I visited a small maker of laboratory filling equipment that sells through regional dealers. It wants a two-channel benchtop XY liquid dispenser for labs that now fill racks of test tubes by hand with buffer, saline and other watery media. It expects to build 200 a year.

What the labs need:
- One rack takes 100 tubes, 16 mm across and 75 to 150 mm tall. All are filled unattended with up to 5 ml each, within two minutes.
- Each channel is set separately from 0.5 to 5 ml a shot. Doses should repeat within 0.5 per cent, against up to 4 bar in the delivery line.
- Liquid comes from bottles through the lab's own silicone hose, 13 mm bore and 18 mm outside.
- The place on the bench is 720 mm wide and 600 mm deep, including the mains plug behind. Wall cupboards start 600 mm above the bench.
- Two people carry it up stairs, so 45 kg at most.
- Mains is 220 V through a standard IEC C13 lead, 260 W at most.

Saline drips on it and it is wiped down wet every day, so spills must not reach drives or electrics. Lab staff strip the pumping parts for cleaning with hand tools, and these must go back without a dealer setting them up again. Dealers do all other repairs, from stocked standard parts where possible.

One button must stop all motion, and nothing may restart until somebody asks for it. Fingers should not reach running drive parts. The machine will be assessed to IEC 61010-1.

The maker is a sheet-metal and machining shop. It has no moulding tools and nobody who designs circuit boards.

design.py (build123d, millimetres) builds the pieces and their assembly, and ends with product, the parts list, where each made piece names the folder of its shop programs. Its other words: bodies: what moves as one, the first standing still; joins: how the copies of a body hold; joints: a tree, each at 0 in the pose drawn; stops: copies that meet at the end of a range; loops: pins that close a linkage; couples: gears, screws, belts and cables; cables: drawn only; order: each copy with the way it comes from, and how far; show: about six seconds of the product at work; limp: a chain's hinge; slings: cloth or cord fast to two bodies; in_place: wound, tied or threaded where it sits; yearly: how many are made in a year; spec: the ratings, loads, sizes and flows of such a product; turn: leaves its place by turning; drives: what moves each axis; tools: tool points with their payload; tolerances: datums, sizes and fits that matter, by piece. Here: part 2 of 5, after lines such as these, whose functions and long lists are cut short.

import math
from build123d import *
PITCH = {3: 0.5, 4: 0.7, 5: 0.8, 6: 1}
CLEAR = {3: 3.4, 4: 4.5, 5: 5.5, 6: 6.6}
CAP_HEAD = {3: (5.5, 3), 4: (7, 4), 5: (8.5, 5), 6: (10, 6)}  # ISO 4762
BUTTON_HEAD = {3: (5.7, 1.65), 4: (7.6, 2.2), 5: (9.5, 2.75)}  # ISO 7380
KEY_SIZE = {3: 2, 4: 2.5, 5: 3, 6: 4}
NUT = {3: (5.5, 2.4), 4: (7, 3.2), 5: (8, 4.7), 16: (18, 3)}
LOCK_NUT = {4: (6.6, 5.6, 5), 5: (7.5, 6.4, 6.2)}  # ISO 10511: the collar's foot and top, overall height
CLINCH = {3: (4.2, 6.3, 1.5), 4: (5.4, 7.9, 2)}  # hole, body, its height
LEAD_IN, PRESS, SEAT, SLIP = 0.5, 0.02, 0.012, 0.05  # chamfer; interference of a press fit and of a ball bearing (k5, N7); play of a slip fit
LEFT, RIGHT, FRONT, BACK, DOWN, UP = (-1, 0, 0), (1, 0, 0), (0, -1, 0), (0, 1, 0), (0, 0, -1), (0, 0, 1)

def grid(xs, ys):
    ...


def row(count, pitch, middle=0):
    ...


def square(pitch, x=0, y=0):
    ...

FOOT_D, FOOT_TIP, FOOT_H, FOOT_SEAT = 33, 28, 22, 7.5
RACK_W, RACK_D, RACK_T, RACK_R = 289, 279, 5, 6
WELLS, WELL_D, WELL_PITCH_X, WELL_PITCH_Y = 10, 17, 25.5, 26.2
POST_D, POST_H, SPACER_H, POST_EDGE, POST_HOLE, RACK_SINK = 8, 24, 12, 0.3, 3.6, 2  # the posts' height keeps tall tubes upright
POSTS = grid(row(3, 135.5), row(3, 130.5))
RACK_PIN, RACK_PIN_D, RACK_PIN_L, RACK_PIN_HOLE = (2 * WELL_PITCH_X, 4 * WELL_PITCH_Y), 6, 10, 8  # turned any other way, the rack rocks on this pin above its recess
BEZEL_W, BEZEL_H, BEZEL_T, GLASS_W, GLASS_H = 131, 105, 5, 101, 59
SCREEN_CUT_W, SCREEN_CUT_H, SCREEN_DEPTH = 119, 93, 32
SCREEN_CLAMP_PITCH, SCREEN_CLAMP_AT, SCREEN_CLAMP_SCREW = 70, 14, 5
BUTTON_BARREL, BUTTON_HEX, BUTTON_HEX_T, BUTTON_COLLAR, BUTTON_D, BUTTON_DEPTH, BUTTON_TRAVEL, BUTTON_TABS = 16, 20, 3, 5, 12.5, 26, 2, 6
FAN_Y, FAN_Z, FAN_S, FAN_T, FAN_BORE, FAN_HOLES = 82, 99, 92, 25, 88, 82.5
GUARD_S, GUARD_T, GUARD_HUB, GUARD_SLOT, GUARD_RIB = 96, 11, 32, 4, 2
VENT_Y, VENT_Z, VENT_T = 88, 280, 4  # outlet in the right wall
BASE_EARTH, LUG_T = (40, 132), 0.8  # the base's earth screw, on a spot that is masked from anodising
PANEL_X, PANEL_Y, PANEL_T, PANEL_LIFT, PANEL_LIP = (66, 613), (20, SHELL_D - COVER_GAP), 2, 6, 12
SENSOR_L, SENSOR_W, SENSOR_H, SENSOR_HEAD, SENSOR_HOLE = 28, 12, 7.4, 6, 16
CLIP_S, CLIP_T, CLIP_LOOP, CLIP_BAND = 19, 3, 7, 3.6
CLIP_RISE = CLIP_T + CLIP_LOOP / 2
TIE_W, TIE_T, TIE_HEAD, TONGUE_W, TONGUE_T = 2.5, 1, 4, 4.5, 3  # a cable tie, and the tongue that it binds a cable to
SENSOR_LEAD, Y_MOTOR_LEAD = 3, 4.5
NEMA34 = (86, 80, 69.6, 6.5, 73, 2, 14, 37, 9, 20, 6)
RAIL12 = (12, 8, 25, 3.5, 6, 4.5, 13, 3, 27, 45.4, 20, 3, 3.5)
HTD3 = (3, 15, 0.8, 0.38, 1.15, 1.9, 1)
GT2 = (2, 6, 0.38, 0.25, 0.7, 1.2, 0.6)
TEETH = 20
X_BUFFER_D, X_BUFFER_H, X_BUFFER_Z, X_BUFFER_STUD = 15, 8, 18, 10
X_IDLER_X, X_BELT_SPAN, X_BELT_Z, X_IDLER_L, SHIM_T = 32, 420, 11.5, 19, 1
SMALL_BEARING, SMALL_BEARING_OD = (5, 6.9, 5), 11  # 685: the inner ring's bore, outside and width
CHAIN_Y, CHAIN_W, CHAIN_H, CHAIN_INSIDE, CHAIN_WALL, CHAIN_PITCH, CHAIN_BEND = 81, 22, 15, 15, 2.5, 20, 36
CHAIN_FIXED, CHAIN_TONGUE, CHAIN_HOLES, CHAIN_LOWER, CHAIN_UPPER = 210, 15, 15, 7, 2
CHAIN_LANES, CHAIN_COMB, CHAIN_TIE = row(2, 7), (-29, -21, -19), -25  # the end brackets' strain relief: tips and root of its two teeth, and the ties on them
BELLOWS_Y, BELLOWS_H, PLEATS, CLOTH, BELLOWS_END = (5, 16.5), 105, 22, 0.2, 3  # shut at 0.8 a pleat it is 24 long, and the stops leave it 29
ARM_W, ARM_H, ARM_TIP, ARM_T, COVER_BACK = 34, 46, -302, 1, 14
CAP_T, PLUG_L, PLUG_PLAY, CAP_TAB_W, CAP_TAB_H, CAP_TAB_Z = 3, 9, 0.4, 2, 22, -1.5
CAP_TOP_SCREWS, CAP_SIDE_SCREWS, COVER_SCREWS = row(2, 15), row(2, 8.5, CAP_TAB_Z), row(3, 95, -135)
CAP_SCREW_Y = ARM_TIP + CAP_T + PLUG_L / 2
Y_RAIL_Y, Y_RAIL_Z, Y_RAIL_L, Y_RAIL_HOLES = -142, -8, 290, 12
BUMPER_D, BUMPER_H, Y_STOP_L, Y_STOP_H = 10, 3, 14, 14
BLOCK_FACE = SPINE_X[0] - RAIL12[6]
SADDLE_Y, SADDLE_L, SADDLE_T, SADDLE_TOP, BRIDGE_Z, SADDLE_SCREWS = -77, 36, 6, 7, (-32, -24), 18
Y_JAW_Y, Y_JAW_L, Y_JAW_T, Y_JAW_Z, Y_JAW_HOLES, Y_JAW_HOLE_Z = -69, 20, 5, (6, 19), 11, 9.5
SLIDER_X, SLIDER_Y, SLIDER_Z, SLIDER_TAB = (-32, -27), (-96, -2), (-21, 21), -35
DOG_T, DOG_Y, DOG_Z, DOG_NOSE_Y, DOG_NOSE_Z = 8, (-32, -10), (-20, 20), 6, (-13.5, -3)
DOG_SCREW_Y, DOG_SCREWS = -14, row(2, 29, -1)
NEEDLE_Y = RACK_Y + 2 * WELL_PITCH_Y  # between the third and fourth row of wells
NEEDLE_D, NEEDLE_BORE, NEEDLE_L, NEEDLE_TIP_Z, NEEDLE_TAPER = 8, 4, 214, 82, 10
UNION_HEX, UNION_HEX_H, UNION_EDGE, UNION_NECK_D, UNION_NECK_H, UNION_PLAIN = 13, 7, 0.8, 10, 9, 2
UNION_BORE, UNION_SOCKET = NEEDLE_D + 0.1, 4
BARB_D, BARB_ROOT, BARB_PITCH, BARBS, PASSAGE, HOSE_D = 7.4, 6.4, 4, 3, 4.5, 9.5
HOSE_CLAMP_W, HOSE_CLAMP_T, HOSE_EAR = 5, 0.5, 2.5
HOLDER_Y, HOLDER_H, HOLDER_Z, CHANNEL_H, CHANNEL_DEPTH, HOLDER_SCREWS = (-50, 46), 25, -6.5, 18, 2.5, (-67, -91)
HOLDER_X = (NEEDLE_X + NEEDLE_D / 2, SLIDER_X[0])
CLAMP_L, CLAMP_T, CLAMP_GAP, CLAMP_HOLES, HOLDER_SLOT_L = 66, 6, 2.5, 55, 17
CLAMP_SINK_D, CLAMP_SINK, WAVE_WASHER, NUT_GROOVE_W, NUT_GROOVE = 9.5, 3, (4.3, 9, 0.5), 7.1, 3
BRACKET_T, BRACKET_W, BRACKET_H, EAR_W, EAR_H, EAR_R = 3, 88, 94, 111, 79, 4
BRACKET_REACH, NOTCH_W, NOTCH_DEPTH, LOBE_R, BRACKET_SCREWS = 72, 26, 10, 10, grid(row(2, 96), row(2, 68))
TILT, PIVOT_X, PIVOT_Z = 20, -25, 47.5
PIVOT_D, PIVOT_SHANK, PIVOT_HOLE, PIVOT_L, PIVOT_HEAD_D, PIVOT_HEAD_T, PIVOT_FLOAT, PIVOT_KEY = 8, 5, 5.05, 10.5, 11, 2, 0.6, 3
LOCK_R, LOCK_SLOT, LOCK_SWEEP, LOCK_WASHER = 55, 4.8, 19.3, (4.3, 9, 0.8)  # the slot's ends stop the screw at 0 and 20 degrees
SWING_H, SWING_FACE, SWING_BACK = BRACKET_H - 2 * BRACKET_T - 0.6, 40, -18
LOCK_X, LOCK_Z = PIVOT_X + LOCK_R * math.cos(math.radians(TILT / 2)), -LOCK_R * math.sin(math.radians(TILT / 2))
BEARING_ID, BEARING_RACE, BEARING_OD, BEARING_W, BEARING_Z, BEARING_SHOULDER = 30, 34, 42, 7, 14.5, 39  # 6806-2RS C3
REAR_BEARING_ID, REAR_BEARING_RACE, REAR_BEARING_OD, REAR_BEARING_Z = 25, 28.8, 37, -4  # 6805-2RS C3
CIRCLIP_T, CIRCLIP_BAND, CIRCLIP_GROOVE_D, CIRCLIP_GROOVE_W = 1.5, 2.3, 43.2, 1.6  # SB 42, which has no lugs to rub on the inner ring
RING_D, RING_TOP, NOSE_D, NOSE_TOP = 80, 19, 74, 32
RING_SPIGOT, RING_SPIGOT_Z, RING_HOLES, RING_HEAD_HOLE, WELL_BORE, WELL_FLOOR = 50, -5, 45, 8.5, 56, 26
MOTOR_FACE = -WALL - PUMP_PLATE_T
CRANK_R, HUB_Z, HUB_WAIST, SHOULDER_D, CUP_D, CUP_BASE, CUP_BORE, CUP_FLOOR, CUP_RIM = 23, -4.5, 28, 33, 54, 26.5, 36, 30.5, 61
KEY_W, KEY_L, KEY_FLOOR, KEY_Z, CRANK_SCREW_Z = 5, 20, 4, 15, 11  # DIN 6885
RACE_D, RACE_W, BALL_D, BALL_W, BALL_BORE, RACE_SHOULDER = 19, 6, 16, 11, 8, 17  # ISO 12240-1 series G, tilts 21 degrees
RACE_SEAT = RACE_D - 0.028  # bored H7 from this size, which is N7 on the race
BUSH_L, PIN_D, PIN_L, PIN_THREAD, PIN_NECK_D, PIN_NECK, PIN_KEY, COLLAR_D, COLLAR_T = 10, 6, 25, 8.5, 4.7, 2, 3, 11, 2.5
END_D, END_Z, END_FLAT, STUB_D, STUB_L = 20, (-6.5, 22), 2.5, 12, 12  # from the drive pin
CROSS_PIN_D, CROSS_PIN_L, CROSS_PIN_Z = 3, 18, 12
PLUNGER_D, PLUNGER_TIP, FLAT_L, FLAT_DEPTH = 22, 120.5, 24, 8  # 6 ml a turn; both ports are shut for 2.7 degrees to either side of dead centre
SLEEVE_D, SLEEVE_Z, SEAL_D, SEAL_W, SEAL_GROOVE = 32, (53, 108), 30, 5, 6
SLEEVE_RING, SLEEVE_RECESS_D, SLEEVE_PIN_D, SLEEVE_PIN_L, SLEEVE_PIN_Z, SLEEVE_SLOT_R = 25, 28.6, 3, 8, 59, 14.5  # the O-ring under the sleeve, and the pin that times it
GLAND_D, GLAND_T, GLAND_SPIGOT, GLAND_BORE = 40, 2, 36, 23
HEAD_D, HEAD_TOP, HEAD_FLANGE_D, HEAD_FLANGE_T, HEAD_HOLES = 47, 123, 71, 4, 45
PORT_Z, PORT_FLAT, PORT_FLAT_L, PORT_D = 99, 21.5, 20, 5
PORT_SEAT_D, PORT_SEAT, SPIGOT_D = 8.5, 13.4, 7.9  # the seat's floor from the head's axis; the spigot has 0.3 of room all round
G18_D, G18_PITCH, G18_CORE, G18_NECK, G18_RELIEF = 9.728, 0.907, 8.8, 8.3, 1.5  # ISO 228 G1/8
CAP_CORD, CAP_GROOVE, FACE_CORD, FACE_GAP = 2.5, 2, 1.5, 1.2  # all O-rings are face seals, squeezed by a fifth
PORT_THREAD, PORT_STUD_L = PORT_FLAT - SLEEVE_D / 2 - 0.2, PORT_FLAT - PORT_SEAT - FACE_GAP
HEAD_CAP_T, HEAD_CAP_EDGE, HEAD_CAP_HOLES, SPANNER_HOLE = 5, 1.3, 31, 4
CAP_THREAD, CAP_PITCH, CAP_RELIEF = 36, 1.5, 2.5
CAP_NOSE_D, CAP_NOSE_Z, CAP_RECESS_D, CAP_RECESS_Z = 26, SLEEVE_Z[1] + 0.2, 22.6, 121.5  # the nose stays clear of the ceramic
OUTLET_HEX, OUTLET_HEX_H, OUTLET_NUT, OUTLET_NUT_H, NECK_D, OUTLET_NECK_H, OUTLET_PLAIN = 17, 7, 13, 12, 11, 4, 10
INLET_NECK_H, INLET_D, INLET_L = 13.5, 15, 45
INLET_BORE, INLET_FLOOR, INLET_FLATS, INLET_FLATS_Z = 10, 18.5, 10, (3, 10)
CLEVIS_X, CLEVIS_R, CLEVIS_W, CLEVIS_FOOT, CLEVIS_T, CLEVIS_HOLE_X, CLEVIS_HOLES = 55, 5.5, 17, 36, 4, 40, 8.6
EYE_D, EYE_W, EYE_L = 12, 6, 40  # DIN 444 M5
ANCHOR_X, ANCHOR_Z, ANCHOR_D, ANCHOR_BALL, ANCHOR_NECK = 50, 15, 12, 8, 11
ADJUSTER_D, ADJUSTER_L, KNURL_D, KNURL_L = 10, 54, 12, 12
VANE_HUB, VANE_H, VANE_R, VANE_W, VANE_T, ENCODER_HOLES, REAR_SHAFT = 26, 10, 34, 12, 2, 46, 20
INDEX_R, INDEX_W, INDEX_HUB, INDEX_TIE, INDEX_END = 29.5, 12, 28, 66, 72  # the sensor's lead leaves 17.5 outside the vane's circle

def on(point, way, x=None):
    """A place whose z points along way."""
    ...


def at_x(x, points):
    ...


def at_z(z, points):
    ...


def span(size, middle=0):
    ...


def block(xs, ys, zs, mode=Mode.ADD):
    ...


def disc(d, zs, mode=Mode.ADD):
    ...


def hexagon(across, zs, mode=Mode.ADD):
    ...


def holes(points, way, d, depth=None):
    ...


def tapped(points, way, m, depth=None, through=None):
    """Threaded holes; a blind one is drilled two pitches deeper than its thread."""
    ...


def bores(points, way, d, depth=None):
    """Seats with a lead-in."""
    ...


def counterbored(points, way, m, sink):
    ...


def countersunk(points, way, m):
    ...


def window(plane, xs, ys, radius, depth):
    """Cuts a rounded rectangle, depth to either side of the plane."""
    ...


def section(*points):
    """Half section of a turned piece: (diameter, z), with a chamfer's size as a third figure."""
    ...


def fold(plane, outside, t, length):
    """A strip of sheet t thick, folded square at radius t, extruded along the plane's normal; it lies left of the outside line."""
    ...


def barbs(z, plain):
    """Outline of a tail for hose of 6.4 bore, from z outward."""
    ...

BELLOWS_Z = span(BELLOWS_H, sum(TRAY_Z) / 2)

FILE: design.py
def make_end_cap():
    """The origin is the middle of its front face."""
    x, z = ARM_W / 2, ARM_H / 2
    with BuildPart() as cap:
        block(span(ARM_W), (0, CAP_T), span(ARM_H))
        fillet(cap.edges().filter_by(Axis.Y).group_by(Axis.Z)[-1], 2 * ARM_T)
        block((-x - CAP_TAB_W, -x), (0, CAP_T), span(CAP_TAB_H, CAP_TAB_Z))
        block((ARM_T - x, x - ARM_T - PLUG_PLAY), (CAP_T, CAP_T + PLUG_L), (-z, z - ARM_T))
        fillet(cap.edges().filter_by(Axis.Y).group_by(Axis.Y)[-1].group_by(Axis.Z)[-1], 2)
        tapped([(u, CAP_SCREW_Y - ARM_TIP, z - ARM_T) for u in CAP_TOP_SCREWS], UP, 3, 7)
        tapped([(ARM_T - x, CAP_SCREW_Y - ARM_TIP, v) for v in CAP_SIDE_SCREWS], LEFT, 3, 7)
    return cap.part


# Y slider; in the saddle, belt jaw and needle clamp, y from the middle of the piece
SADDLE_HOLES = square(RAIL12[10], 0, Y_RAIL_Z)
Y_JAW_SCREWS = grid(row(2, Y_JAW_HOLES, Y_JAW_Y - SADDLE_Y), [Y_JAW_HOLE_Z])
BRIDGE_SCREWS = grid(row(2, SADDLE_SCREWS), [sum(BRIDGE_Z) / 2])


def make_saddle():
    """Screwed to the rail's block; its bridge passes under the cover to the slider."""
    leg = (BLOCK_FACE - SADDLE_T, BLOCK_FACE)
    with BuildPart() as saddle:
        block(leg, span(SADDLE_L), (BRIDGE_Z[0], SADDLE_TOP))
        block(leg, span(Y_JAW_L, Y_JAW_Y - SADDLE_Y), (0, Y_JAW_Z[1]))
        fillet(saddle.edges().filter_by(Axis.X).group_by(Axis.Z)[1].sort_by(Axis.Y)[-1], 3.5)
        block((SLIDER_X[1], BLOCK_FACE), span(SADDLE_L), BRIDGE_Z)
        counterbored(at_x(leg[0], SADDLE_HOLES + Y_JAW_SCREWS), LEFT, 3, 3)
        tapped(at_x(SLIDER_X[1], BRIDGE_SCREWS), LEFT, 4, 13)
    return saddle.part


Y_BELT_TIPS = BLOCK_FACE + GT2[2] + GT2[3] + GT2[4]


def make_y_belt_jaw():
    """Rocks on its heel and presses the belt against the saddle."""
    with BuildPart() as jaw:
        block((Y_BELT_TIPS, Y_BELT_TIPS + Y_JAW_T), span(Y_JAW_L), Y_JAW_Z)
        block((BLOCK_FACE, Y_BELT_TIPS), span(Y_JAW_L), (Y_JAW_Z[0], Y_JAW_Z[0] + 1.5))
        tapped([(0, y, Y_JAW_HOLE_Z) for y in row(2, Y_JAW_HOLES)], LEFT, 3)
    return jaw.part


def make_slider():
    (y0, y1), (z0, z1) = SLIDER_Y, SLIDER_Z
    tab = SADDLE_Y + SADDLE_L / 2
    with BuildPart() as slider:
        with BuildSketch(Plane.YZ.offset(SLIDER_X[0])) as outline:
            Polygon((y0, SLIDER_TAB), (tab, SLIDER_TAB), (tab, z0), (y1, z0), (y1, z1), (y0, z1), align=None)
            fillet(outline.vertices().sort_by_distance((tab, z0, 0))[0], 3.5)
        extrude(amount=SLIDER_X[1] - SLIDER_X[0])
        countersunk([(SLIDER_X[0], SADDLE_Y + y, z) for y, z in BRIDGE_SCREWS], LEFT, 4)
        countersunk([(SLIDER_X[0], DOG_SCREW_Y, z) for z in DOG_SCREWS], LEFT, 3)
        tapped([(SLIDER_X[0], y, HOLDER_Z) for y in (*HOLDER_SCREWS, NEEDLE_Y + CLAMP_HOLES / 2)], LEFT, 4)
    return slider.part


def make_home_dog():
    """Its steel nose passes 1.1 over the Y home sensor."""
    (y0, y1), (z0, z1), (n0, n1) = DOG_Y, DOG_Z, DOG_NOSE_Z
    with BuildPart() as dog:
        with BuildSketch(Plane.YZ) as outline:
            Polygon((y0, z0), (y1, z0), (y1, n0), (DOG_NOSE_Y, n0), (DOG_NOSE_Y, n1), (y1, n1), (y1, z1), (y0, z1), align=None)
            fillet([v for v in outline.vertices() if v.X == y1 and v.Y in DOG_NOSE_Z], 3.5)
        extrude(amount=DOG_T)
        tapped([(0, DOG_SCREW_Y, z) for z in DOG_SCREWS], LEFT, 3)
    return dog.part


def make_needle_holder():
    """A channel on whose two ribs the needles lie; its slot takes clamps of other lengths, and the groove behind keeps their nut from turning."""
    floor, slot = HOLDER_X[0] + CHANNEL_DEPTH, -CLAMP_HOLES / 2 - 3
    with BuildPart() as holder:
        block(HOLDER_X, HOLDER_Y, span(HOLDER_H))
        block((HOLDER_X[0], floor), HOLDER_Y, span(CHANNEL_H), Mode.SUBTRACT)
        window(Plane.YZ.offset(floor), span(HOLDER_SLOT_L, slot), span(CLEAR[4]), CLEAR[4] / 2, HOLDER_X[1] - floor)
        window(Plane.YZ.offset(HOLDER_X[1]), span(HOLDER_SLOT_L + NUT_GROOVE_W, slot), span(NUT_GROOVE_W), NUT_GROOVE_W, NUT_GROOVE)
        holes([(floor, CLAMP_HOLES / 2, 0)], LEFT, CLEAR[4])
        countersunk([(floor, y - NEEDLE_Y, 0) for y in HOLDER_SCREWS], LEFT, 4)
    return holder.part


def make_needle_clamp():
    """Its two grooves set the needles at the pitch of the wells; slackened, it still holds them by its wave washers. The origin is between the needles."""
    screws = [(-CLAMP_GAP - CLAMP_T, y, 0) for y in row(2, CLAMP_HOLES)]
    with BuildPart() as clamp:
        block((-CLAMP_GAP - CLAMP_T, -CLAMP_GAP), span(CLAMP_L), span(HOLDER_H))
        holes([(0, y, 0) for y in row(2, WELL_PITCH_Y)], UP, NEEDLE_D)
        holes(screws, LEFT, CLEAR[4])
        holes(screws, LEFT, CLAMP_SINK_D, CLAMP_SINK)
    return clamp.part


def make_needle():
    with BuildPart() as needle:
        revolve(section((NEEDLE_BORE, 0), (NEEDLE_BORE + 0.8, 0), (NEEDLE_D, NEEDLE_TAPER), (NEEDLE_D, NEEDLE_L), (NEEDLE_BORE, NEEDLE_L)))
    return needle.part


UNION_TOP = UNION_HEX_H + UNION_NECK_H


def make_needle_union():
    corners = UNION_HEX / math.cos(math.radians(30))
    with BuildPart() as union:
        revolve(section((UNION_BORE, 0), (corners, 0, UNION_EDGE), (corners, UNION_HEX_H, UNION_EDGE), (UNION_NECK_D, UNION_HEX_H), (UNION_NECK_D, UNION_TOP, LEAD_IN), *barbs(UNION_TOP, UNION_PLAIN), (PASSAGE, UNION_SOCKET), (UNION_BORE, UNION_SOCKET)))
        hexagon(UNION_HEX, (0, 3 * UNION_TOP), Mode.INTERSECT)
    return union.part


# Pump
def make_fixed_bracket():
    """Stands on the wall; the head swings between its two flanges."""
    y = BRACKET_H / 2
    lock_path = CenterArc((PIVOT_X, PIVOT_Z), LOCK_R, -LOCK_SWEEP / 2, LOCK_SWEEP)
    with BuildPart() as bracket:
        fold(Plane.YZ.offset(-BRACKET_W / 2), [(-y, BRACKET_REACH), (-y, 0), (y, 0), (y, BRACKET_REACH)], BRACKET_T, BRACKET_W)
        fillet(bracket.edges().filter_by(Axis.Y).group_by(Axis.Z)[-1].group_by(Axis.X)[0], LOBE_R)
        fillet(bracket.edges().filter_by(Axis.Y).group_by(Axis.Z)[-1].group_by(Axis.X)[-1], EAR_R)
        with BuildSketch(Plane.XZ):
            with Locations((EAR_R, BRACKET_REACH)):
                Polygon((-NOTCH_W / 2, 0), (0, -NOTCH_DEPTH), (NOTCH_W / 2, 0), align=None)
            SlotArc(lock_path, LOCK_SLOT)
        extrude(amount=y, both=True, mode=Mode.SUBTRACT)
        fillet(bracket.edges().filter_by(Axis.Y).filter_by(lambda e: e.center().Z > BRACKET_REACH - NOTCH_DEPTH - 1 and abs(e.center().X - EAR_R) < NOTCH_W / 2 + 1), LOBE_R)
        with BuildSketch():
            RectangleRounded(EAR_W, EAR_H, EAR_R)
        extrude(amount=BRACKET_T)
        holes([(0, 0, 0)], UP, RING_SPIGOT + 0.4, BRACKET_T)
        holes(at_z(0, square(RING_HOLES) + BRACKET_SCREWS), UP, CLEAR[4], BRACKET_T)
        holes([(ANCHOR_X, 0, 0)], UP, CLEAR[5], BRACKET_T)
        holes([(PIVOT_X, y, PIVOT_Z)], BACK, PIVOT_D)
    return bracket.part


CLEVIS_SCREWS = grid([CLEVIS_HOLE_X], row(2, CLEVIS_HOLES))


def make_swing_bracket():
    """Carries the head; z = 0 is level with its pivot."""
    y = SWING_H / 2
    with BuildPart() as bracket:
        fold(Plane.YZ.offset(-BRACKET_W / 2), [(y, SWING_BACK), (y, SWING_FACE), (-y, SWING_FACE), (-y, SWING_BACK)], BRACKET_T, BRACKET_W)
        fillet(bracket.edges().filter_by(Axis.Y).group_by(Axis.Z)[0], LOBE_R)
        holes([(0, 0, SWING_FACE)], UP, GLAND_SPIGOT + 0.3, BRACKET_T)
        tapped(at_z(SWING_FACE, square(HEAD_HOLES) + CLEVIS_SCREWS), UP, 3, through=BRACKET_T)
        holes([(PIVOT_X, y, 0)], BACK, PIVOT_HOLE)
        holes([(LOCK_X, y, LOCK_Z)], BACK, CLINCH[4][0])
    return bracket.part


PIVOT_JOURNAL = (BRACKET_H - SWING_H) / 2 + PIVOT_FLOAT


def make_pivot_screw():
    """A lock nut draws its shoulder, z = 0, onto the swing bracket. Its greased journal passes right through the fixed bracket, however the gap between the two folds comes out."""
    journal, top = PIVOT_D - 0.04, PIVOT_JOURNAL + PIVOT_HEAD_T
    with BuildPart() as screw:
        revolve(section((0, -PIVOT_L), (PIVOT_SHANK, -PIVOT_L, LEAD_IN), (PIVOT_SHANK, 0), (journal, 0, 0.3), (journal, PIVOT_JOURNAL), (PIVOT_HEAD_D, PIVOT_JOURNAL), (PIVOT_HEAD_D, top, LEAD_IN), (0, top)))
        hexagon(PIVOT_KEY, (top - PIVOT_KEY, top), Mode.SUBTRACT)
        holes([(0, 0, top)], UP, PIVOT_KEY - 0.1, PIVOT_KEY + 1)
    return screw.part


BEARING_TOP, REAR_BEARING_TOP = BEARING_Z + BEARING_W, REAR_BEARING_Z + BEARING_W
CIRCLIP_GROOVE = (BEARING_TOP, BEARING_TOP + CIRCLIP_GROOVE_W)


def make_bearing_flange():
    """Carries the crank in two bearings 18.5 apart, whose seats are bored in one chucking. At 4 bar they take 310 and 260 N and the front one the thrust; the motor gives torque only."""
    spigot, front, rear, step = RING_SPIGOT - 0.04, BEARING_OD - SEAT, REAR_BEARING_OD - SEAT, REAR_BEARING_TOP + 1
    with BuildPart() as flange:
        revolve(section((rear, RING_SPIGOT_Z, LEAD_IN), (spigot, RING_SPIGOT_Z, LEAD_IN), (spigot, BRACKET_T), (RING_D, BRACKET_T, LEAD_IN), (RING_D, RING_TOP, 1), (NOSE_D, RING_TOP), (NOSE_D, NOSE_TOP, 1),
                        (WELL_BORE, NOSE_TOP, LEAD_IN), (WELL_BORE, WELL_FLOOR), (front, WELL_FLOOR, LEAD_IN), (front, BEARING_Z), (BEARING_SHOULDER, BEARING_Z), (BEARING_SHOULDER, step), (rear, step)))
        disc(CIRCLIP_GROOVE_D, CIRCLIP_GROOVE, Mode.SUBTRACT)
        tapped(at_z(BRACKET_T, square(RING_HOLES)), DOWN, 4, 10.5)
        holes([(-RING_D / 2, 0, CRANK_SCREW_Z)], LEFT, CLEAR[4], RING_D / 2)  # the way to the crank's set screw
    return flange.part


KEY_TOP = KEY_FLOOR + KEY_W
KEYWAY_TOP, CRANK_BORE = KEY_TOP + 0.3, NEMA34[6] + SLIP


def make_crank_cup():
    """The shoulder under the spherical bearing sets the crank's radius; the race is pressed into its bored seat with retaining compound. The bore centres the motor: its set screw is tightened before the motor's screws."""
    front, rear = BEARING_ID + SEAT, REAR_BEARING_ID + SEAT
    with BuildPart() as cup:
        revolve(section((CRANK_BORE, HUB_Z, LEAD_IN), (rear, HUB_Z, LEAD_IN), (rear, REAR_BEARING_TOP), (HUB_WAIST, REAR_BEARING_TOP), (HUB_WAIST, BEARING_Z - 1),
                        (front, BEARING_Z), (front, BEARING_TOP), (SHOULDER_D, BEARING_TOP), (SHOULDER_D, CUP_BASE), (CUP_D, CUP_BASE, LEAD_IN), (CUP_D, CUP_RIM, LEAD_IN), (CUP_BORE, CUP_RIM, LEAD_IN), (CUP_BORE, CUP_FLOOR), (CRANK_BORE, CUP_FLOOR)))
        block((0, KEYWAY_TOP), span(KEY_W), (HUB_Z, CUP_FLOOR), Mode.SUBTRACT)  # DIN 6885 keyway
        holes([(CUP_D / 2, 0, PIVOT_Z)], RIGHT, RACE_SHOULDER, CUP_D / 2)
        bores([(CUP_D / 2, 0, PIVOT_Z)], RIGHT, RACE_SEAT, CUP_D / 2 - CRANK_R + RACE_W / 2)  # seat of the spherical bearing
        tapped([(-HUB_WAIST / 2, 0, CRANK_SCREW_Z)], LEFT, 4, through=HUB_WAIST / 2)
    return cup.part


END_BORE, END_DEPTH = STUB_D + 0.1, STUB_L + 1


def make_plunger_end():
    """Bonded to the ceramic plunger, which its cross pin times and turns; the drive pin's collar bears on its flat."""
    z0, z1 = END_Z
    with BuildPart() as end:
        revolve(section((0, z0), (END_D, z0, 1), (END_D, z1, LEAD_IN), (END_BORE, z1, LEAD_IN), (END_BORE, z1 - END_DEPTH), (0, z1 - END_DEPTH)))
        block((END_FLAT, END_D), span(END_D), (z0, -z0), Mode.SUBTRACT)
        tapped([(END_FLAT, 0, 0)], RIGHT, 6)
        bores([(END_D / 2, 0, CROSS_PIN_Z)], RIGHT, CROSS_PIN_D - PRESS)
    return end.part


PIN_SHANK = PIN_D - 0.02  # f7


def make_drive_pin(stock=0):
    """Hardened and ground; stock is left on for grinding. Tightened to 4 N m with threadlocker, its collar, z = 0, stays shut to 6.8 N m, twice what 4 bar puts on it.
    The collar can't pass the ball: unscrewed by a hexagon key, the pin stays in the crank, and head and plunger come off together."""
    shank = PIN_SHANK + 2 * stock
    with BuildPart() as pin:
        revolve(section((0, -PIN_THREAD), (6, -PIN_THREAD, LEAD_IN), (6, -PIN_NECK), (PIN_NECK_D, -PIN_NECK), (PIN_NECK_D, 0, LEAD_IN), (COLLAR_D, 0), (COLLAR_D, COLLAR_T, 0.3),
                        (shank, COLLAR_T, LEAD_IN - stock), (shank, PIN_L, LEAD_IN + stock), (0, PIN_L)))
        hexagon(PIN_KEY, (PIN_L - PIN_KEY, PIN_L), Mode.SUBTRACT)
        holes([(0, 0, PIN_L)], UP, PIN_KEY - 0.1, PIN_KEY + 1)
    return pin.part


HEAD_THROAT, SEAL_Z = PLUNGER_D + 2, SWING_FACE + GLAND_T
HEAD_RELIEF_D, HEAD_RELIEF = CAP_THREAD + 0.5, span(3, SLEEVE_Z[1] + CAP_GROOVE + 1)


def make_pump_housing():
    """The sleeve slides in dry from the front, onto its pin, and the cap's O-ring holds it on the shoulder; with cap and fittings out it comes out for cleaning. The seal's groove is open to the rear."""
    face, bore, (low, high) = SWING_FACE + HEAD_FLANGE_T, SLEEVE_D + SLIP, HEAD_RELIEF
    seat, floor, recess = SEAL_Z + 0.1, SEAL_Z + SEAL_GROOVE, SLEEVE_Z[0] - FACE_GAP
    with BuildPart() as housing:
        revolve(section((GLAND_D, SWING_FACE, LEAD_IN), (HEAD_FLANGE_D, SWING_FACE), (HEAD_FLANGE_D, face, LEAD_IN), (HEAD_D, face), (HEAD_D, HEAD_TOP, LEAD_IN),
                        (CAP_THREAD, HEAD_TOP), (CAP_THREAD, high), (HEAD_RELIEF_D, high), (HEAD_RELIEF_D, low), (bore, low, LEAD_IN), (bore, SLEEVE_Z[0]),
                        (SLEEVE_RECESS_D, SLEEVE_Z[0]), (SLEEVE_RECESS_D, recess), (HEAD_THROAT, recess), (HEAD_THROAT, floor), (SEAL_D, floor), (SEAL_D, seat, 1), (GLAND_D, seat)))
        for side in (-1, 1):
            block((side * PORT_FLAT, side * HEAD_D), span(HEAD_D), span(PORT_FLAT_L, PORT_Z), Mode.SUBTRACT)
        holes([(0, 0, PORT_Z)], RIGHT, G18_D)  # G1/8 ports
        bores([(HEAD_D / 2, 0, SLEEVE_PIN_Z)], RIGHT, SLEEVE_PIN_D - PRESS, HEAD_D / 2)
        holes(at_z(face, square(HEAD_HOLES)), UP, CLEAR[3], HEAD_FLANGE_T)
    return housing.part


GLAND_REAR = SWING_FACE - BRACKET_T


def make_seal_gland():
    """Backs the lip seal and centres the head in the swing bracket; it is free once the head's four screws are out."""
    rim = GLAND_D - SLIP
    with BuildPart() as gland:
        revolve(section((GLAND_BORE, GLAND_REAR), (GLAND_SPIGOT, GLAND_REAR, LEAD_IN), (GLAND_SPIGOT, SWING_FACE), (rim, SWING_FACE), (rim, SEAL_Z, 0.3), (GLAND_BORE, SEAL_Z)))
    return gland.part


def make_pump_cap():
    nose, shoulder, top = CAP_NOSE_Z, SLEEVE_Z[1] + CAP_GROOVE, HEAD_TOP + HEAD_CAP_T
    neck = CAP_THREAD - 1.5 * CAP_PITCH
    with BuildPart() as cap:
        revolve(section((0, CAP_RECESS_Z), (CAP_RECESS_D, CAP_RECESS_Z), (CAP_RECESS_D, nose, LEAD_IN), (CAP_NOSE_D, nose), (CAP_NOSE_D, shoulder), (CAP_THREAD, shoulder, 1),
                        (CAP_THREAD, HEAD_TOP - CAP_RELIEF), (neck, HEAD_TOP - CAP_RELIEF), (neck, HEAD_TOP), (HEAD_D, HEAD_TOP, LEAD_IN), (HEAD_D, top, HEAD_CAP_EDGE), (0, top)))
        holes([(x, 0, top) for x in row(2, HEAD_CAP_HOLES)], UP, SPANNER_HOLE, HEAD_CAP_T / 2)  # for a pin spanner
    return cap.part


def port_thread():
    """Outline of a G1/8 stud below z = 0. The flat end of its spigot presses an O-ring onto the floor of the sleeve's seat, and no steel touches the ceramic."""
    return [(PASSAGE, -PORT_STUD_L), (SPIGOT_D, -PORT_STUD_L, 0.2), (SPIGOT_D, -PORT_THREAD), (G18_D, -PORT_THREAD, LEAD_IN), (G18_D, -G18_RELIEF), (G18_NECK, -G18_RELIEF), (G18_NECK, 0)]


OUTLET_TOP = OUTLET_HEX_H + OUTLET_NUT_H + OUTLET_NECK_H


def make_outlet_fitting():
    large, small = (size / math.cos(math.radians(30)) for size in (OUTLET_HEX, OUTLET_NUT))
    step = OUTLET_HEX_H + OUTLET_NUT_H
    with BuildPart() as fitting:
        revolve(section(*port_thread(), (large, 0, 1), (large, OUTLET_HEX_H, 1), (small, OUTLET_HEX_H), (small, step, 0.8), (NECK_D, step), (NECK_D, OUTLET_TOP, LEAD_IN), *barbs(OUTLET_TOP, OUTLET_PLAIN)))
        with BuildSketch(Plane.XY.offset(OUTLET_HEX_H)):
            Circle(large)
            RegularPolygon(OUTLET_NUT / 2, 6, major_radius=False, mode=Mode.SUBTRACT)
        extrude(amount=OUTLET_NUT_H, mode=Mode.SUBTRACT)
        hexagon(OUTLET_HEX, (-OUTLET_TOP, 2 * OUTLET_TOP), Mode.INTERSECT)
    return fitting.part

def make_inlet_fitting():
    """The user's supply hose, silicone 13 x 18, is pushed 25 over its stub and held by a 12 to 20 worm-drive clip."""
    with BuildPart() as fitting:
        revolve(section(*port_thread(), (NECK_D + 1, 0), (NECK_D + 1, INLET_NECK_H), (INLET_D, INLET_NECK_H, LEAD_IN), (INLET_D, INLET_L, LEAD_IN), (INLET_BORE, INLET_L), (INLET_BORE, INLET_FLOOR), (PASSAGE, INLET_FLOOR)))
        for side in (-1, 1):
            block((side * INLET_FLATS / 2, side * INLET_D), span(INLET_D), INLET_FLATS_Z, Mode.SUBTRACT)  # for a spanner
    return fitting.part


def make_clevis():
    """Takes the adjuster's eye; the origin is the middle of its pin."""
    with BuildPart() as clevis:
        with BuildSketch(Plane.XZ):
            Circle(CLEVIS_R)
            Rectangle(CLEVIS_X - CLEVIS_FOOT, CLEVIS_T, align=(Align.MAX, Align.MIN))
        extrude(amount=CLEVIS_W / 2, both=True)
        block((-EYE_D / 2 - 1, CLEVIS_R), span(EYE_W + 0.2), span(3 * CLEVIS_R), Mode.SUBTRACT)
        bores([(0, CLEVIS_W / 2, 0)], BACK, 5 - PRESS)
        countersunk([(x - CLEVIS_X, y, CLEVIS_T) for x, y in CLEVIS_SCREWS], UP, 3)
    return clevis.part


def make_adjuster_sleeve():
    """Knurled at its outer end, beyond the crank's rim. One turn moves the eye bolt 0.8 and the dose by 0.2 ml; it is set with the stop button down."""
    knurl = ADJUSTER_L - KNURL_L
    with BuildPart() as sleeve:
        revolve(section((5, 0), (ADJUSTER_D, 0, LEAD_IN), (ADJUSTER_D, knurl), (KNURL_D, knurl, LEAD_IN), (KNURL_D, ADJUSTER_L, LEAD_IN), (5, ADJUSTER_L)))
    return sleeve.part


def make_index_vane():
    with BuildPart() as vane:
        with BuildSketch() as outline:
            Circle(VANE_HUB / 2)
            Rectangle(VANE_R, VANE_W, align=(Align.MAX, Align.CENTER))
            fillet(outline.vertices(), 3.5)
        extrude(amount=VANE_T)
        disc(VANE_HUB, (0, VANE_H))
        bores([(0, 0, 0)], DOWN, CRANK_BORE)
        tapped([(VANE_HUB / 2, 0, VANE_H / 2)], RIGHT, 4, through=VANE_HUB / 2)
    return vane.part


def make_index_plate():
    """Lies on the motor's rear and holds the sensor along +y, with its lead pointing away from the vane; the lead is tied to the neck."""
    with BuildPart() as plate:
        with BuildSketch():
            Circle(INDEX_HUB / 2)
            SlotCenterToCenter(ENCODER_HOLES, INDEX_W)
            RectangleRounded(INDEX_W, INDEX_END, 1, align=(Align.CENTER, Align.MIN))
            with Locations(*[(x, INDEX_TIE) for x in row(2, INDEX_W + TONGUE_W)]):
                Rectangle(INDEX_W, TIE_W + 1.5, mode=Mode.SUBTRACT)
            Circle(NEMA34[6] / 2 + 2, mode=Mode.SUBTRACT)
        extrude(amount=TONGUE_T)
        holes([(x, 0, 0) for x in row(2, ENCODER_HOLES)], UP, CLEAR[3])
        tapped([(0, INDEX_R + SENSOR_HOLE, 0)], UP, 3)
    return plate.part


# Rack
def make_rack_plate():
    with BuildPart() as plate:
        with BuildSketch():
            RectangleRounded(RACK_W, RACK_D, RACK_R)
            with Locations(*POSTS):
                Circle(POST_HOLE / 2, mode=Mode.SUBTRACT)
            with GridLocations(WELL_PITCH_X, WELL_PITCH_Y, WELLS, WELLS):
                Circle(WELL_D / 2, mode=Mode.SUBTRACT)
        extrude(amount=RACK_T)
    return plate.part


def make_rack_floor():
    with BuildPart() as plate:
        with BuildSketch():
            RectangleRounded(RACK_W, RACK_D, RACK_R)
        extrude(amount=RACK_T)
        counterbored(at_z(0, POSTS), DOWN, 3, RACK_SINK)
        holes([(*RACK_PIN, 0)], DOWN, RACK_PIN_HOLE)
    return plate.part


def make_rack_post():
    with BuildPart() as post:
        revolve(section((3 - PITCH[3], 0), (POST_D, 0, POST_EDGE), (POST_D, POST_H, POST_EDGE), (3 - PITCH[3], POST_H)))
        tapped([(0, 0, 0)], DOWN, 3, through=8)
        tapped([(0, 0, POST_H)], UP, 3, through=8)
    return post.part


def make_rack_spacer():
    with BuildPart() as spacer:
        revolve(section((CLEAR[3], 0), (POST_D, 0, POST_EDGE), (POST_D, SPACER_H, POST_EDGE), (CLEAR[3], SPACER_H)))
    return spacer.part


# Bought fasteners
def make_cap_screw(m, length):
    d, h = CAP_HEAD[m]
    with BuildPart() as screw:
        revolve(section((0, -length), (m, -length, m / 10), (m, 0), (d, 0), (d, h, m / 10), (0, h)))
        hexagon(KEY_SIZE[m] + 0.5, (h / 2, h), Mode.SUBTRACT)
    return screw.part


def make_button_screw(m, length):
    d, h = BUTTON_HEAD[m]
    with BuildPart() as screw:
        with BuildSketch(Plane.XZ):
            with BuildLine():
                Polyline((d / 4, h), (0, h), (0, -length), (0.4 * m, -length), (m / 2, m / 10 - length), (m / 2, 0), (d / 2, 0), (d / 2, h / 6))
                RadiusArc((d / 2, h / 6), (d / 4, h), -d / 2)
            make_face()
        revolve()
        hexagon(KEY_SIZE[m], (h / 3, h), Mode.SUBTRACT)
    return screw.part


def make_flat_screw(m, length):
    with BuildPart() as screw:
        revolve(section((0, -length), (m, -length, m / 10), (m, -0.62 * m), (2.24 * m, 0), (0, 0)))
        hexagon(KEY_SIZE[m], (-m / 2.5, 0), Mode.SUBTRACT)
    return screw.part


def make_set_screw(m, length):
    with BuildPart() as screw:
        revolve(section((0, -length), (m, -length, m / 8), (m, 0), (0, 0)))
        hexagon(m / 2, (-m / 2, 0), Mode.SUBTRACT)
    return screw.part


def make_nut(m):
    across, h = NUT[m]
    with BuildPart() as nut:
        hexagon(across, (0, h))
        Hole(m / 2)
    return nut.part


def make_lock_nut(m):
    foot, top, height = LOCK_NUT[m]
    with BuildPart() as nut:
        revolve(section((m, NUT[m][1]), (foot, NUT[m][1]), (top, height), (m, height)))
        add(make_nut(m))
    return nut.part


def make_clinch_nut(m):
    hole, d, h = CLINCH[m]
    with BuildPart() as nut:
        revolve(section((m, -0.9), (hole, -0.9), (hole, 0), (d, 0), (d, h), (m, h)))
    return nut.part


def make_ring(bore, d, h):
    """Washer, shim, spacer or bearing ring."""
    with BuildPart() as ring:
        disc(d, (0, h))
        Hole(bore / 2)
    return ring.part


def make_dowel(d, length):
    with BuildPart() as pin:
        revolve(section((0, 0), (d, 0, d / 10), (d, length, d / 10), (0, length)))
    return pin.part


def make_key():
    with BuildPart() as key:
        with BuildSketch(Plane.YZ):
            SlotOverall(KEY_L, KEY_W, rotation=90)
        extrude(amount=KEY_W)
    return key.part


def make_o_ring(bore, cord):
    with BuildPart() as ring:
        Torus((bore + cord) / 2, cord / 2)
    return ring.part


def make_circlip():
    """Flat wire, as it sits in its groove; the gap is at -y."""
    outer = CIRCLIP_GROOVE_D / 2
    with BuildPart() as ring:
        with BuildSketch():
            Circle(outer)
            Circle(outer - CIRCLIP_BAND, mode=Mode.SUBTRACT)
            Rectangle(5, 2 * outer, align=(Align.CENTER, Align.MAX), mode=Mode.SUBTRACT)
        extrude(amount=CIRCLIP_T)
    return ring.part


def make_hose_clamp():
    """A stepless ear clamp, pinched shut; the ear is at +x."""
    r = HOSE_D / 2
    with BuildPart() as clamp:
        disc(HOSE_D + 2 * HOSE_CLAMP_T, span(HOSE_CLAMP_W))
        block((0, r + HOSE_EAR), span(4), span(HOSE_CLAMP_W))
        block((r + HOSE_CLAMP_T, r + HOSE_EAR - HOSE_CLAMP_T), span(4 - 2 * HOSE_CLAMP_T), span(HOSE_CLAMP_W), Mode.SUBTRACT)
        Hole(r)
    return clamp.part


def make_plate_stud():
    """The plate's fork slides into its neck."""
    neck = PANEL_LIFT + PANEL_T + 0.2
    with BuildPart() as stud:
        revolve(section((0, -8), (4, -8, 0.4), (4, PANEL_LIFT), (4, neck), (8, neck, LEAD_IN), (8, neck + 2), (0, neck + 2)))
        hexagon(7, (0, PANEL_LIFT))
    return stud.part


def make_cable_clip():
    """A self-adhesive mount with its tie, for cables along x."""
    with BuildPart() as clip:
        block(span(CLIP_S), span(CLIP_S), (0, CLIP_T))
        block(span(CLIP_BAND), span(CLIP_LOOP + 2), (CLIP_T, CLIP_T + CLIP_LOOP + 1))
        fillet(clip.edges().filter_by(Axis.X).group_by(Axis.Z)[-1], 1)
        block(span(CLIP_BAND), span(CLIP_LOOP), span(CLIP_LOOP, CLIP_RISE), Mode.SUBTRACT)
    return clip.part


def make_cable_tie(d):
    """Drawn tight round a tongue, whose top is z = 0, and a cable of d that lies on it along x; the tail is cut off."""
    with BuildPart() as tie:
        with BuildSketch(Plane.YZ) as loop:
            for band, mode in ((TIE_T, Mode.ADD), (0, Mode.SUBTRACT)):
                w, r, low = TONGUE_W / 2 + band, d / 2 + band, -TONGUE_T - band
                Polygon((-w, low), (w, low), (w, 0), (r, d / 2), (-r, d / 2), (-w, 0), align=None, mode=mode)
                with Locations((0, d / 2)):
                    Circle(r, mode=mode)
        extrude(loop.sketch, amount=TIE_W / 2, both=True)
        block(span(TIE_HEAD), span(TIE_HEAD), (d + TIE_T / 2, d + TIE_HEAD))
    return tie.part


def make_foot():
    with BuildPart() as foot:
        revolve(section((CLEAR[4], 0), (FOOT_D, 0), (FOOT_TIP, -FOOT_H), (11, -FOOT_H), (11, -FOOT_SEAT), (CLEAR[4], -FOOT_SEAT)))
        fillet(foot.edges().group_by(Axis.Z)[0].sort_by(SortBy.RADIUS)[-1], 2.5)
    return foot.part


def make_buffer():
    with BuildPart() as buffer:
        revolve(section((0, -X_BUFFER_STUD), (4, -X_BUFFER_STUD), (4, 0), (X_BUFFER_D, 0), (X_BUFFER_D, X_BUFFER_H, 1), (0, X_BUFFER_H)))
    return buffer.part


def make_bumper():
    with BuildPart() as bumper:
        revolve(section((0, 0), (BUMPER_D, 0), (8.4, -BUMPER_H), (0, -BUMPER_H)))
    return bumper.part


def make_ring_terminal():
    with BuildPart() as terminal:
        disc(8, (0, LUG_T))
        block((0, 8), span(4), (0, LUG_T))
        with Locations(on((12, 0, 2.3), RIGHT)):
            Cylinder(2.3, 10)
        Hole(2.15)
    return terminal.part


# Bought drive parts
def motor_length(motor, zs):
    """A length of a stepper's body; larger ones have room in their corners for screw heads."""
    side, _, pitch, hole, *_, corner = motor
    with BuildPart() as body:
        block(span(side), span(side), zs)
        chamfer(body.edges().filter_by(Axis.Z), corner)
        if hole > 3 and zs[1] < 0:
            with Locations(*[(x, y, sum(zs) / 2) for x, y in square(side)]):
                Box(side - pitch + 2 * hole, side - pitch + 2 * hole, zs[1] - zs[0], mode=Mode.SUBTRACT)
    return body.part


def make_motor_caps(motor):
    """The flange lies on z = 0 and the lead socket at -y."""
    side, length, pitch, hole, pilot, rise, shaft, _, front, rear, _ = motor
    with BuildPart() as caps:
        add(motor_length(motor, (-front, 0)))
        add(motor_length(motor, (-length, rear - length)))
        disc(pilot, (0, rise))
        block(span(14), (-side / 2 - 5, -side / 2), span(7, rear / 2 - length))
        holes(at_z(0, square(pitch)), UP, hole, front if hole > 3 else 4.5)
        Hole(shaft / 2 + 0.05)
        if motor is NEMA34:
            holes([(0, y, -length) for y in row(2, ENCODER_HOLES)], DOWN, 3, 8)
    return caps.part


def make_motor_stator(motor):
    side, length, *_, front, rear, _ = motor
    with BuildPart() as stator:
        add(motor_length(motor, (rear - length, -front)))
        Hole(0.3 * side + 0.2)
    return stator.part


def make_motor_rotor(motor):
    """Rotor and shaft, with a flat or a closed keyway at +x."""
    side, length, *_, shaft, reach, front, rear, _ = motor
    tail = -length - REAR_SHAFT if motor is NEMA34 else 1 - length
    with BuildPart() as rotor:
        revolve(section((0, tail), (shaft, tail, LEAD_IN), (shaft, rear - length + 0.1), (0.6 * side, rear - length + 0.1), (0.6 * side, -front - 0.1), (shaft, -front - 0.1), (shaft, reach, LEAD_IN), (0, reach)))
        if motor is NEMA34:
            with Locations((KEY_FLOOR, 0, KEY_Z - MOTOR_FACE)):
                add(make_key(), mode=Mode.SUBTRACT)
        else:
            block((shaft / 2 - 0.5, shaft), span(shaft), (reach - 19, reach), Mode.SUBTRACT)
    return rotor.part


def rail_outline(rail, play):
    w, h = rail[0] / 2 + play, rail[1]
    with BuildSketch(Plane.YZ) as outline:
        Polygon((0, -play), (w, -play), (w, 0.45 * h), (0.8 * w, 0.58 * h), (0.8 * w, 0.68 * h), (w, 0.8 * h), (w, h + play), (0, h + play), align=None)
        mirror(about=Plane.YZ)
    return outline.sketch


def make_rail(rail, length, count):
    _, h, pitch, hole, head, sink, *_ = rail
    with BuildPart() as bar:
        extrude(rail_outline(rail, 0), amount=length / 2, both=True)
        with Locations(*[(x, 0, h) for x in row(count, pitch)]):
            CounterBoreHole(hole / 2, head / 2, sink)
    return bar.part


def make_rail_block(rail):
    *_, top, gap, w, length, pitch, m, deep = rail
    with BuildPart() as carriage:
        block(span(0.68 * length), span(w), (gap, top))
        block(span(length), span(w - 1), (gap, top - 0.6))
        extrude(rail_outline(rail, 0.05), amount=length, both=True, mode=Mode.SUBTRACT)
        holes(at_z(top, square(pitch)), UP, m, deep)
    return carriage.part


def make_belt(belt, centres):
    """An endless belt round two pulleys, at the origin and at x = centres."""
    pitch, width, back, land, height, root, tip = belt
    r = TEETH * pitch / (2 * math.pi)
    count = round(centres / pitch) + TEETH // 2
    tooth = [(-root / 2, land), (-tip / 2, land + height), (tip / 2, land + height), (root / 2, land)]
    half = []
    for s, inward in ((k * pitch + u, v) for k in range(count) for u, v in tooth):
        turn = max(s - centres, 0) / r
        half.append((min(s, centres) + (r - inward) * math.sin(turn), (r - inward) * math.cos(turn)))
    with BuildPart() as loop:
        with BuildSketch(mode=Mode.PRIVATE) as outside:
            with Locations((centres / 2, 0)):
                SlotCenterToCenter(centres, 2 * (r + back))
        teeth = Wire.make_polygon(half + [(centres - x, -y) for x, y in half])
        extrude(Pos(Z=-width / 2) * Face(outside.wire(), [teeth]), amount=width, dir=UP)
    return loop.part


def toothed_wheel(belt, face, flange_d, length):
    """Twenty teeth between two flanges, about z = 0."""
    pitch, _, _, land, height, root, _ = belt
    r = TEETH * pitch / (2 * math.pi) - land
    with BuildPart() as wheel:
        with BuildSketch():
            Circle(r)
            with PolarLocations(r - height / 2, TEETH):
                Rectangle(height + 0.2, 0.95 * root, mode=Mode.SUBTRACT)
        extrude(amount=face / 2, both=True)
        disc(flange_d, (face / 2, length / 2))
        disc(flange_d, (-length / 2, -face / 2))
    return wheel.part


X_WHEEL, Y_WHEEL, HUB_D, HUB_L = (HTD3, 16.5, 25, X_IDLER_L), (GT2, 7, 16, 8.5), 16, 7


def make_pulley(wheel, bore, m):
    end = -wheel[3] / 2
    with BuildPart() as pulley:
        add(toothed_wheel(*wheel))
        disc(HUB_D, (end - HUB_L, end))
        Hole(bore / 2)
        holes([(HUB_D / 2, 0, end - HUB_L / 2)], RIGHT, m, HUB_D / 2)
    return pulley.part


def make_x_idler():
    with BuildPart() as idler:
        add(toothed_wheel(*X_WHEEL))
        Hole(4.5)
        for side, way in ((-1, DOWN), (1, UP)):
            holes([(0, 0, side * X_IDLER_L / 2)], way, SMALL_BEARING_OD - SEAT, SMALL_BEARING[2])
    return idler.part


def make_y_idler():
    with BuildPart() as idler:
        add(toothed_wheel(*Y_WHEEL))
        Hole(2.55)
        holes([(0, 0, Y_WHEEL[3] / 2)], UP, 7, 0.5)
    return idler.part


def make_bellows(length):
    """Pleated cloth from x = 0, between two end plates with their hook-and-loop tape."""
    y0, y1 = BELLOWS_Y
    step = (length - 2 * BELLOWS_END) / PLEATS / 2
    lap = CLOTH * math.hypot(step, y1 - y0) / step
    ridge = [(BELLOWS_END + i * step, y0 if i % 2 else y1 - lap) for i in range(2 * PLEATS + 1)]
    with BuildPart() as bellows:
        with BuildSketch(Plane.XY.offset(BELLOWS_Z[0])):
            Polygon(*ridge, *[(x, y + lap) for x, y in ridge[::-1]], align=None)
        extrude(amount=BELLOWS_H, dir=UP)
        block((0, BELLOWS_END), BELLOWS_Y, BELLOWS_Z)
        block((length - BELLOWS_END, length), BELLOWS_Y, BELLOWS_Z)
    return bellows.part


def chain_cheeks(x, way, outer):
    """Side plates round a pin at x, from a middle that lies toward way: the outer pair has the holes, the inner pair the pins."""
    split, reach = (CHAIN_W + CHAIN_INSIDE) / 4, CHAIN_H / 2 + 0.1
    with BuildPart() as cheeks:
        for side in (FRONT, BACK):
            ys = (split + 0.1, CHAIN_W / 2) if outer else (CHAIN_INSIDE / 2, split)
            block((x, x + way * reach), [side[1] * y for y in ys], span(CHAIN_H))
            with Locations(on((x, 0, 0), side)):
                disc(CHAIN_H, ys)
                disc(4.1 if outer else 4, (split, CHAIN_W / 2), Mode.SUBTRACT if outer else Mode.ADD)
    return cheeks.part


def make_chain_link():
    middle = span(CHAIN_PITCH - CHAIN_H - 0.2, CHAIN_PITCH / 2)
    with BuildPart() as link:
        block(middle, span(CHAIN_W), span(CHAIN_H))
        block(middle, span(CHAIN_INSIDE), span(CHAIN_H - 2 * CHAIN_WALL), Mode.SUBTRACT)
        add(chain_cheeks(0, 1, False))
        add(chain_cheeks(CHAIN_PITCH, -1, True))
    return link.part


def make_chain_end(outer):
    """The origin is on its pin; each cable is tied to a tooth of its own."""
    foot, (tip, root, heel), top = (-CHAIN_TONGUE - 5, -CHAIN_H / 2 - 0.1), CHAIN_COMB, -Y_MOTOR_LEAD / 2
    with BuildPart() as end:
        block(foot, span(CHAIN_W), span(CHAIN_H))
        block(foot, span(CHAIN_INSIDE), (CHAIN_WALL - CHAIN_H / 2, CHAIN_H), Mode.SUBTRACT)
        block((foot[0], foot[1] - 3), span(CHAIN_W), (CHAIN_WALL - CHAIN_H / 2, CHAIN_H), Mode.SUBTRACT)
        add(chain_cheeks(0, -1, outer))
        block((root, heel), span(CHAIN_INSIDE), (-CHAIN_H / 2, top))
        for y in CHAIN_LANES:
            block((tip, root), span(TONGUE_W, y), (top - TONGUE_T, top))
            block((tip, tip + 1.5), span(TONGUE_W + 1.5, y), (top - TONGUE_T, top))
        holes([(-CHAIN_TONGUE, y, 0) for y in row(2, CHAIN_HOLES)], UP, CLEAR[3])
    return end.part


def make_bearing_race():
    with BuildPart() as race:
        revolve(section((0, -RACE_W / 2), (RACE_D, -RACE_W / 2, 0.3), (RACE_D, RACE_W / 2, 0.3), (0, RACE_W / 2)))
        Sphere(BALL_D / 2 + 0.03, mode=Mode.SUBTRACT)
    return race.part


def make_bearing_ball():
    with BuildPart() as ball:
        Sphere(BALL_D / 2)
        disc(2 * BALL_D, span(BALL_W), Mode.INTERSECT)
        Hole(BALL_BORE / 2)
    return ball.part


def make_plunger():
    """Alumina; the flat lies a quarter turn ahead of the slot in its stub."""
    d, foot, root = PLUNGER_D - 0.03, END_Z[1] - STUB_L, END_Z[1]
    with BuildPart() as plunger:
        revolve(section((0, foot), (STUB_D, foot, LEAD_IN), (STUB_D, root, LEAD_IN), (d, root, LEAD_IN), (d, PLUNGER_TIP, LEAD_IN), (0, PLUNGER_TIP)))
        block(span(d), (d / 2 - FLAT_DEPTH, d), (PLUNGER_TIP - FLAT_L, PLUNGER_TIP), Mode.SUBTRACT)
        window(Plane.YZ, span(CROSS_PIN_D + SLIP), (0, CROSS_PIN_Z + CROSS_PIN_D / 2 + LEAD_IN), CROSS_PIN_D / 2, STUB_D)
    return plunger.part


def make_sleeve():
    with BuildPart() as sleeve:
        revolve(section((PLUNGER_D, SLEEVE_Z[0], LEAD_IN), (SLEEVE_D, SLEEVE_Z[0], LEAD_IN), (SLEEVE_D, SLEEVE_Z[1]), (PLUNGER_D, SLEEVE_Z[1])))
        holes([(0, 0, PORT_Z)], RIGHT, PORT_D)
        for side, way in ((-1, LEFT), (1, RIGHT)):
            holes([(side * SLEEVE_D / 2, 0, PORT_Z)], way, PORT_SEAT_D, SLEEVE_D / 2 - PORT_SEAT)
        block((SLEEVE_SLOT_R, SLEEVE_D), span(SLEEVE_PIN_D + 0.1), (SLEEVE_Z[0], SLEEVE_PIN_Z + SLEEVE_PIN_D), Mode.SUBTRACT)
    return sleeve.part


def make_lip_seal():
    with BuildPart() as seal:
        revolve(section((PLUNGER_D + 1, 0), (SEAL_D, 0), (SEAL_D, SEAL_W), (SEAL_D - 2.4, SEAL_W), (PLUNGER_D + 4, SEAL_W / 2), (PLUNGER_D + 2.4, SEAL_W - 0.5), (PLUNGER_D - 0.03, SEAL_W - 0.5), (PLUNGER_D - 0.03, SEAL_W - 1.5)))
    return seal.part


def make_eye_bolt():
    with BuildPart() as bolt:
        disc(5, (-EYE_L, 0))
        with Locations(on((0, 0, 0), BACK)):
            Cylinder(EYE_D / 2, EYE_W)
            Hole(2.53)
    return bolt.part


def make_anchor_socket():
    """The origin is the middle of the ball."""
    foot = BRACKET_T - ANCHOR_Z
    with BuildPart() as socket:
        revolve(section((0, foot - 12), (5, foot - 12, LEAD_IN), (5, foot), (ANCHOR_D, foot), (ANCHOR_D, 2.5, 1), (0, 2.5)))
        Sphere(ANCHOR_BALL / 2 + 0.03, mode=Mode.SUBTRACT)
    return socket.part


def make_anchor_stud():
    with BuildPart() as stud:
        Sphere(ANCHOR_BALL / 2)
        disc(4, (0, ANCHOR_NECK))
        hexagon(8, (ANCHOR_NECK - 3, ANCHOR_NECK))
        disc(5, (ANCHOR_NECK, ANCHOR_NECK + 6))
    return stud.part


# Bought controls and electrics
def make_screen_case():
    """The bezel lies on z = 0; the socket is at the back."""
    with BuildPart() as case:
        with BuildSketch():
            RectangleRounded(BEZEL_W, BEZEL_H, 2.5)
        extrude(amount=BEZEL_T)
        fillet(case.edges().group_by(Axis.Z)[-1], 1)
        with BuildSketch():
            RectangleRounded(SCREEN_CUT_W - 0.6, SCREEN_CUT_H - 0.6, 2)
        extrude(amount=-SCREEN_DEPTH)
        block(span(GLASS_W), span(GLASS_H), (BEZEL_T - 2, BEZEL_T), Mode.SUBTRACT)
        block(span(30, -25), span(12, -25), (-SCREEN_DEPTH - 6, -SCREEN_DEPTH))
        for x, y in grid(row(2, SCREEN_CLAMP_PITCH), row(2, SCREEN_CUT_H - 0.6)):
            block(span(10, x), span(8, y), (-SCREEN_CLAMP_AT - 4, -SCREEN_CLAMP_AT + 4), Mode.SUBTRACT)
            block(span(10, x), span(2, y - math.copysign(3, y)), span(14, -SCREEN_CLAMP_AT), Mode.SUBTRACT)
    return case.part


def make_screen_glass():
    with BuildPart() as glass:
        block(span(GLASS_W), span(GLASS_H), (BEZEL_T - 2, BEZEL_T - 0.5))
    return glass.part


def make_screen_clamp():
    """Hooks into the case at y < 0; its screw bears on the wall."""
    with BuildPart() as clamp:
        block(span(10), (0, 9), span(8, -SCREEN_CLAMP_AT))
        block(span(10), (-4, 0), (-SCREEN_CLAMP_AT - 4, -SCREEN_CLAMP_AT))
        block(span(10), (-4, -2), (-SCREEN_CLAMP_AT - 7, -SCREEN_CLAMP_AT))
        holes([(0, SCREEN_CLAMP_SCREW, 0)], UP, 4)
    return clamp.part


def make_button_body():
    with BuildPart() as body:
        hexagon(BUTTON_HEX, (0, BUTTON_HEX_T))
        revolve(section((0, -BUTTON_DEPTH), (BUTTON_BARREL - 2, -BUTTON_DEPTH), (BUTTON_BARREL - 2, -15), (BUTTON_BARREL, -15), (BUTTON_BARREL, BUTTON_COLLAR, LEAD_IN), (0, BUTTON_COLLAR)))
        holes([(0, 0, BUTTON_COLLAR)], UP, BUTTON_D + 0.1, BUTTON_COLLAR)
        for x in row(2, BUTTON_TABS):
            block(span(0.6, x), span(2.8), (-BUTTON_DEPTH - 7, -BUTTON_DEPTH))
    return body.part


def make_button_cap(height):
    with BuildPart() as cap:
        disc(BUTTON_D, (BUTTON_TRAVEL, height))
        fillet(cap.edges().sort_by(Axis.Z)[-1], 0.8)
    return cap.part


def make_fan_frame():
    with BuildPart() as frame:
        with BuildSketch():
            RectangleRounded(FAN_S, FAN_S, 5)
            Circle(FAN_BORE / 2, mode=Mode.SUBTRACT)
        extrude(amount=FAN_T)
        with BuildSketch():
            Circle(18)
            Rectangle(FAN_S - 2, 4)
            Rectangle(4, FAN_S - 2)
        extrude(amount=3)
        disc(4, (3, 18))
        holes(at_z(0, square(FAN_HOLES)), UP, 4.3)
    return frame.part


def make_fan_rotor():
    with BuildPart() as rotor:
        disc(37, (3.1, FAN_T - 1))
        with PolarLocations(29, 7):
            with Locations(Location((0, 0, 13.5), (45, 0, 0))):
                Box(26, 22, 1.2)
        holes([(0, 0, 3)], DOWN, 4.1, 15.1)
    return rotor.part


def grille():
    """A square guard of rings on four diagonal spokes and four double ones."""
    with BuildSketch() as face:
        RectangleRounded(GUARD_S, GUARD_S, 3)
        for r in range(FAN_BORE // 2, GUARD_HUB // 2, -GUARD_SLOT - GUARD_RIB):
            Circle(r, mode=Mode.SUBTRACT)
            Circle(r - GUARD_SLOT)
        with PolarLocations(0, 2, 45, 180):
            Rectangle(GUARD_S, GUARD_RIB)
        with PolarLocations(GUARD_RIB, 4):
            Rectangle(GUARD_RIB, GUARD_S)
        with Locations(*square(FAN_HOLES)):
            Circle(CLEAR[4] / 2, mode=Mode.SUBTRACT)
    return face.sketch


def make_fan_guard():
    with BuildPart() as guard:
        extrude(grille(), amount=GUARD_T)
        disc(FAN_BORE, (0, GUARD_T - 2), Mode.SUBTRACT)
        holes(at_z(GUARD_T, square(FAN_HOLES)), UP, 8, 2.5)
    return guard.part


def make_filter_mat():
    with BuildPart() as mat:
        disc(FAN_BORE, (GUARD_T - 7, GUARD_T - 2))
    return mat.part


def make_vent_guard():
    with BuildPart() as guard:
        extrude(grille(), amount=VENT_T)
        countersunk(at_z(VENT_T, square(FAN_HOLES)), UP, 4)
    return guard.part


INLET_TABS = [(-7, -15.5), (7, -15.5), (0, -9)]  # live, neutral, earth
ROCKER_Y, ROCKER_PIVOT = 14, 2
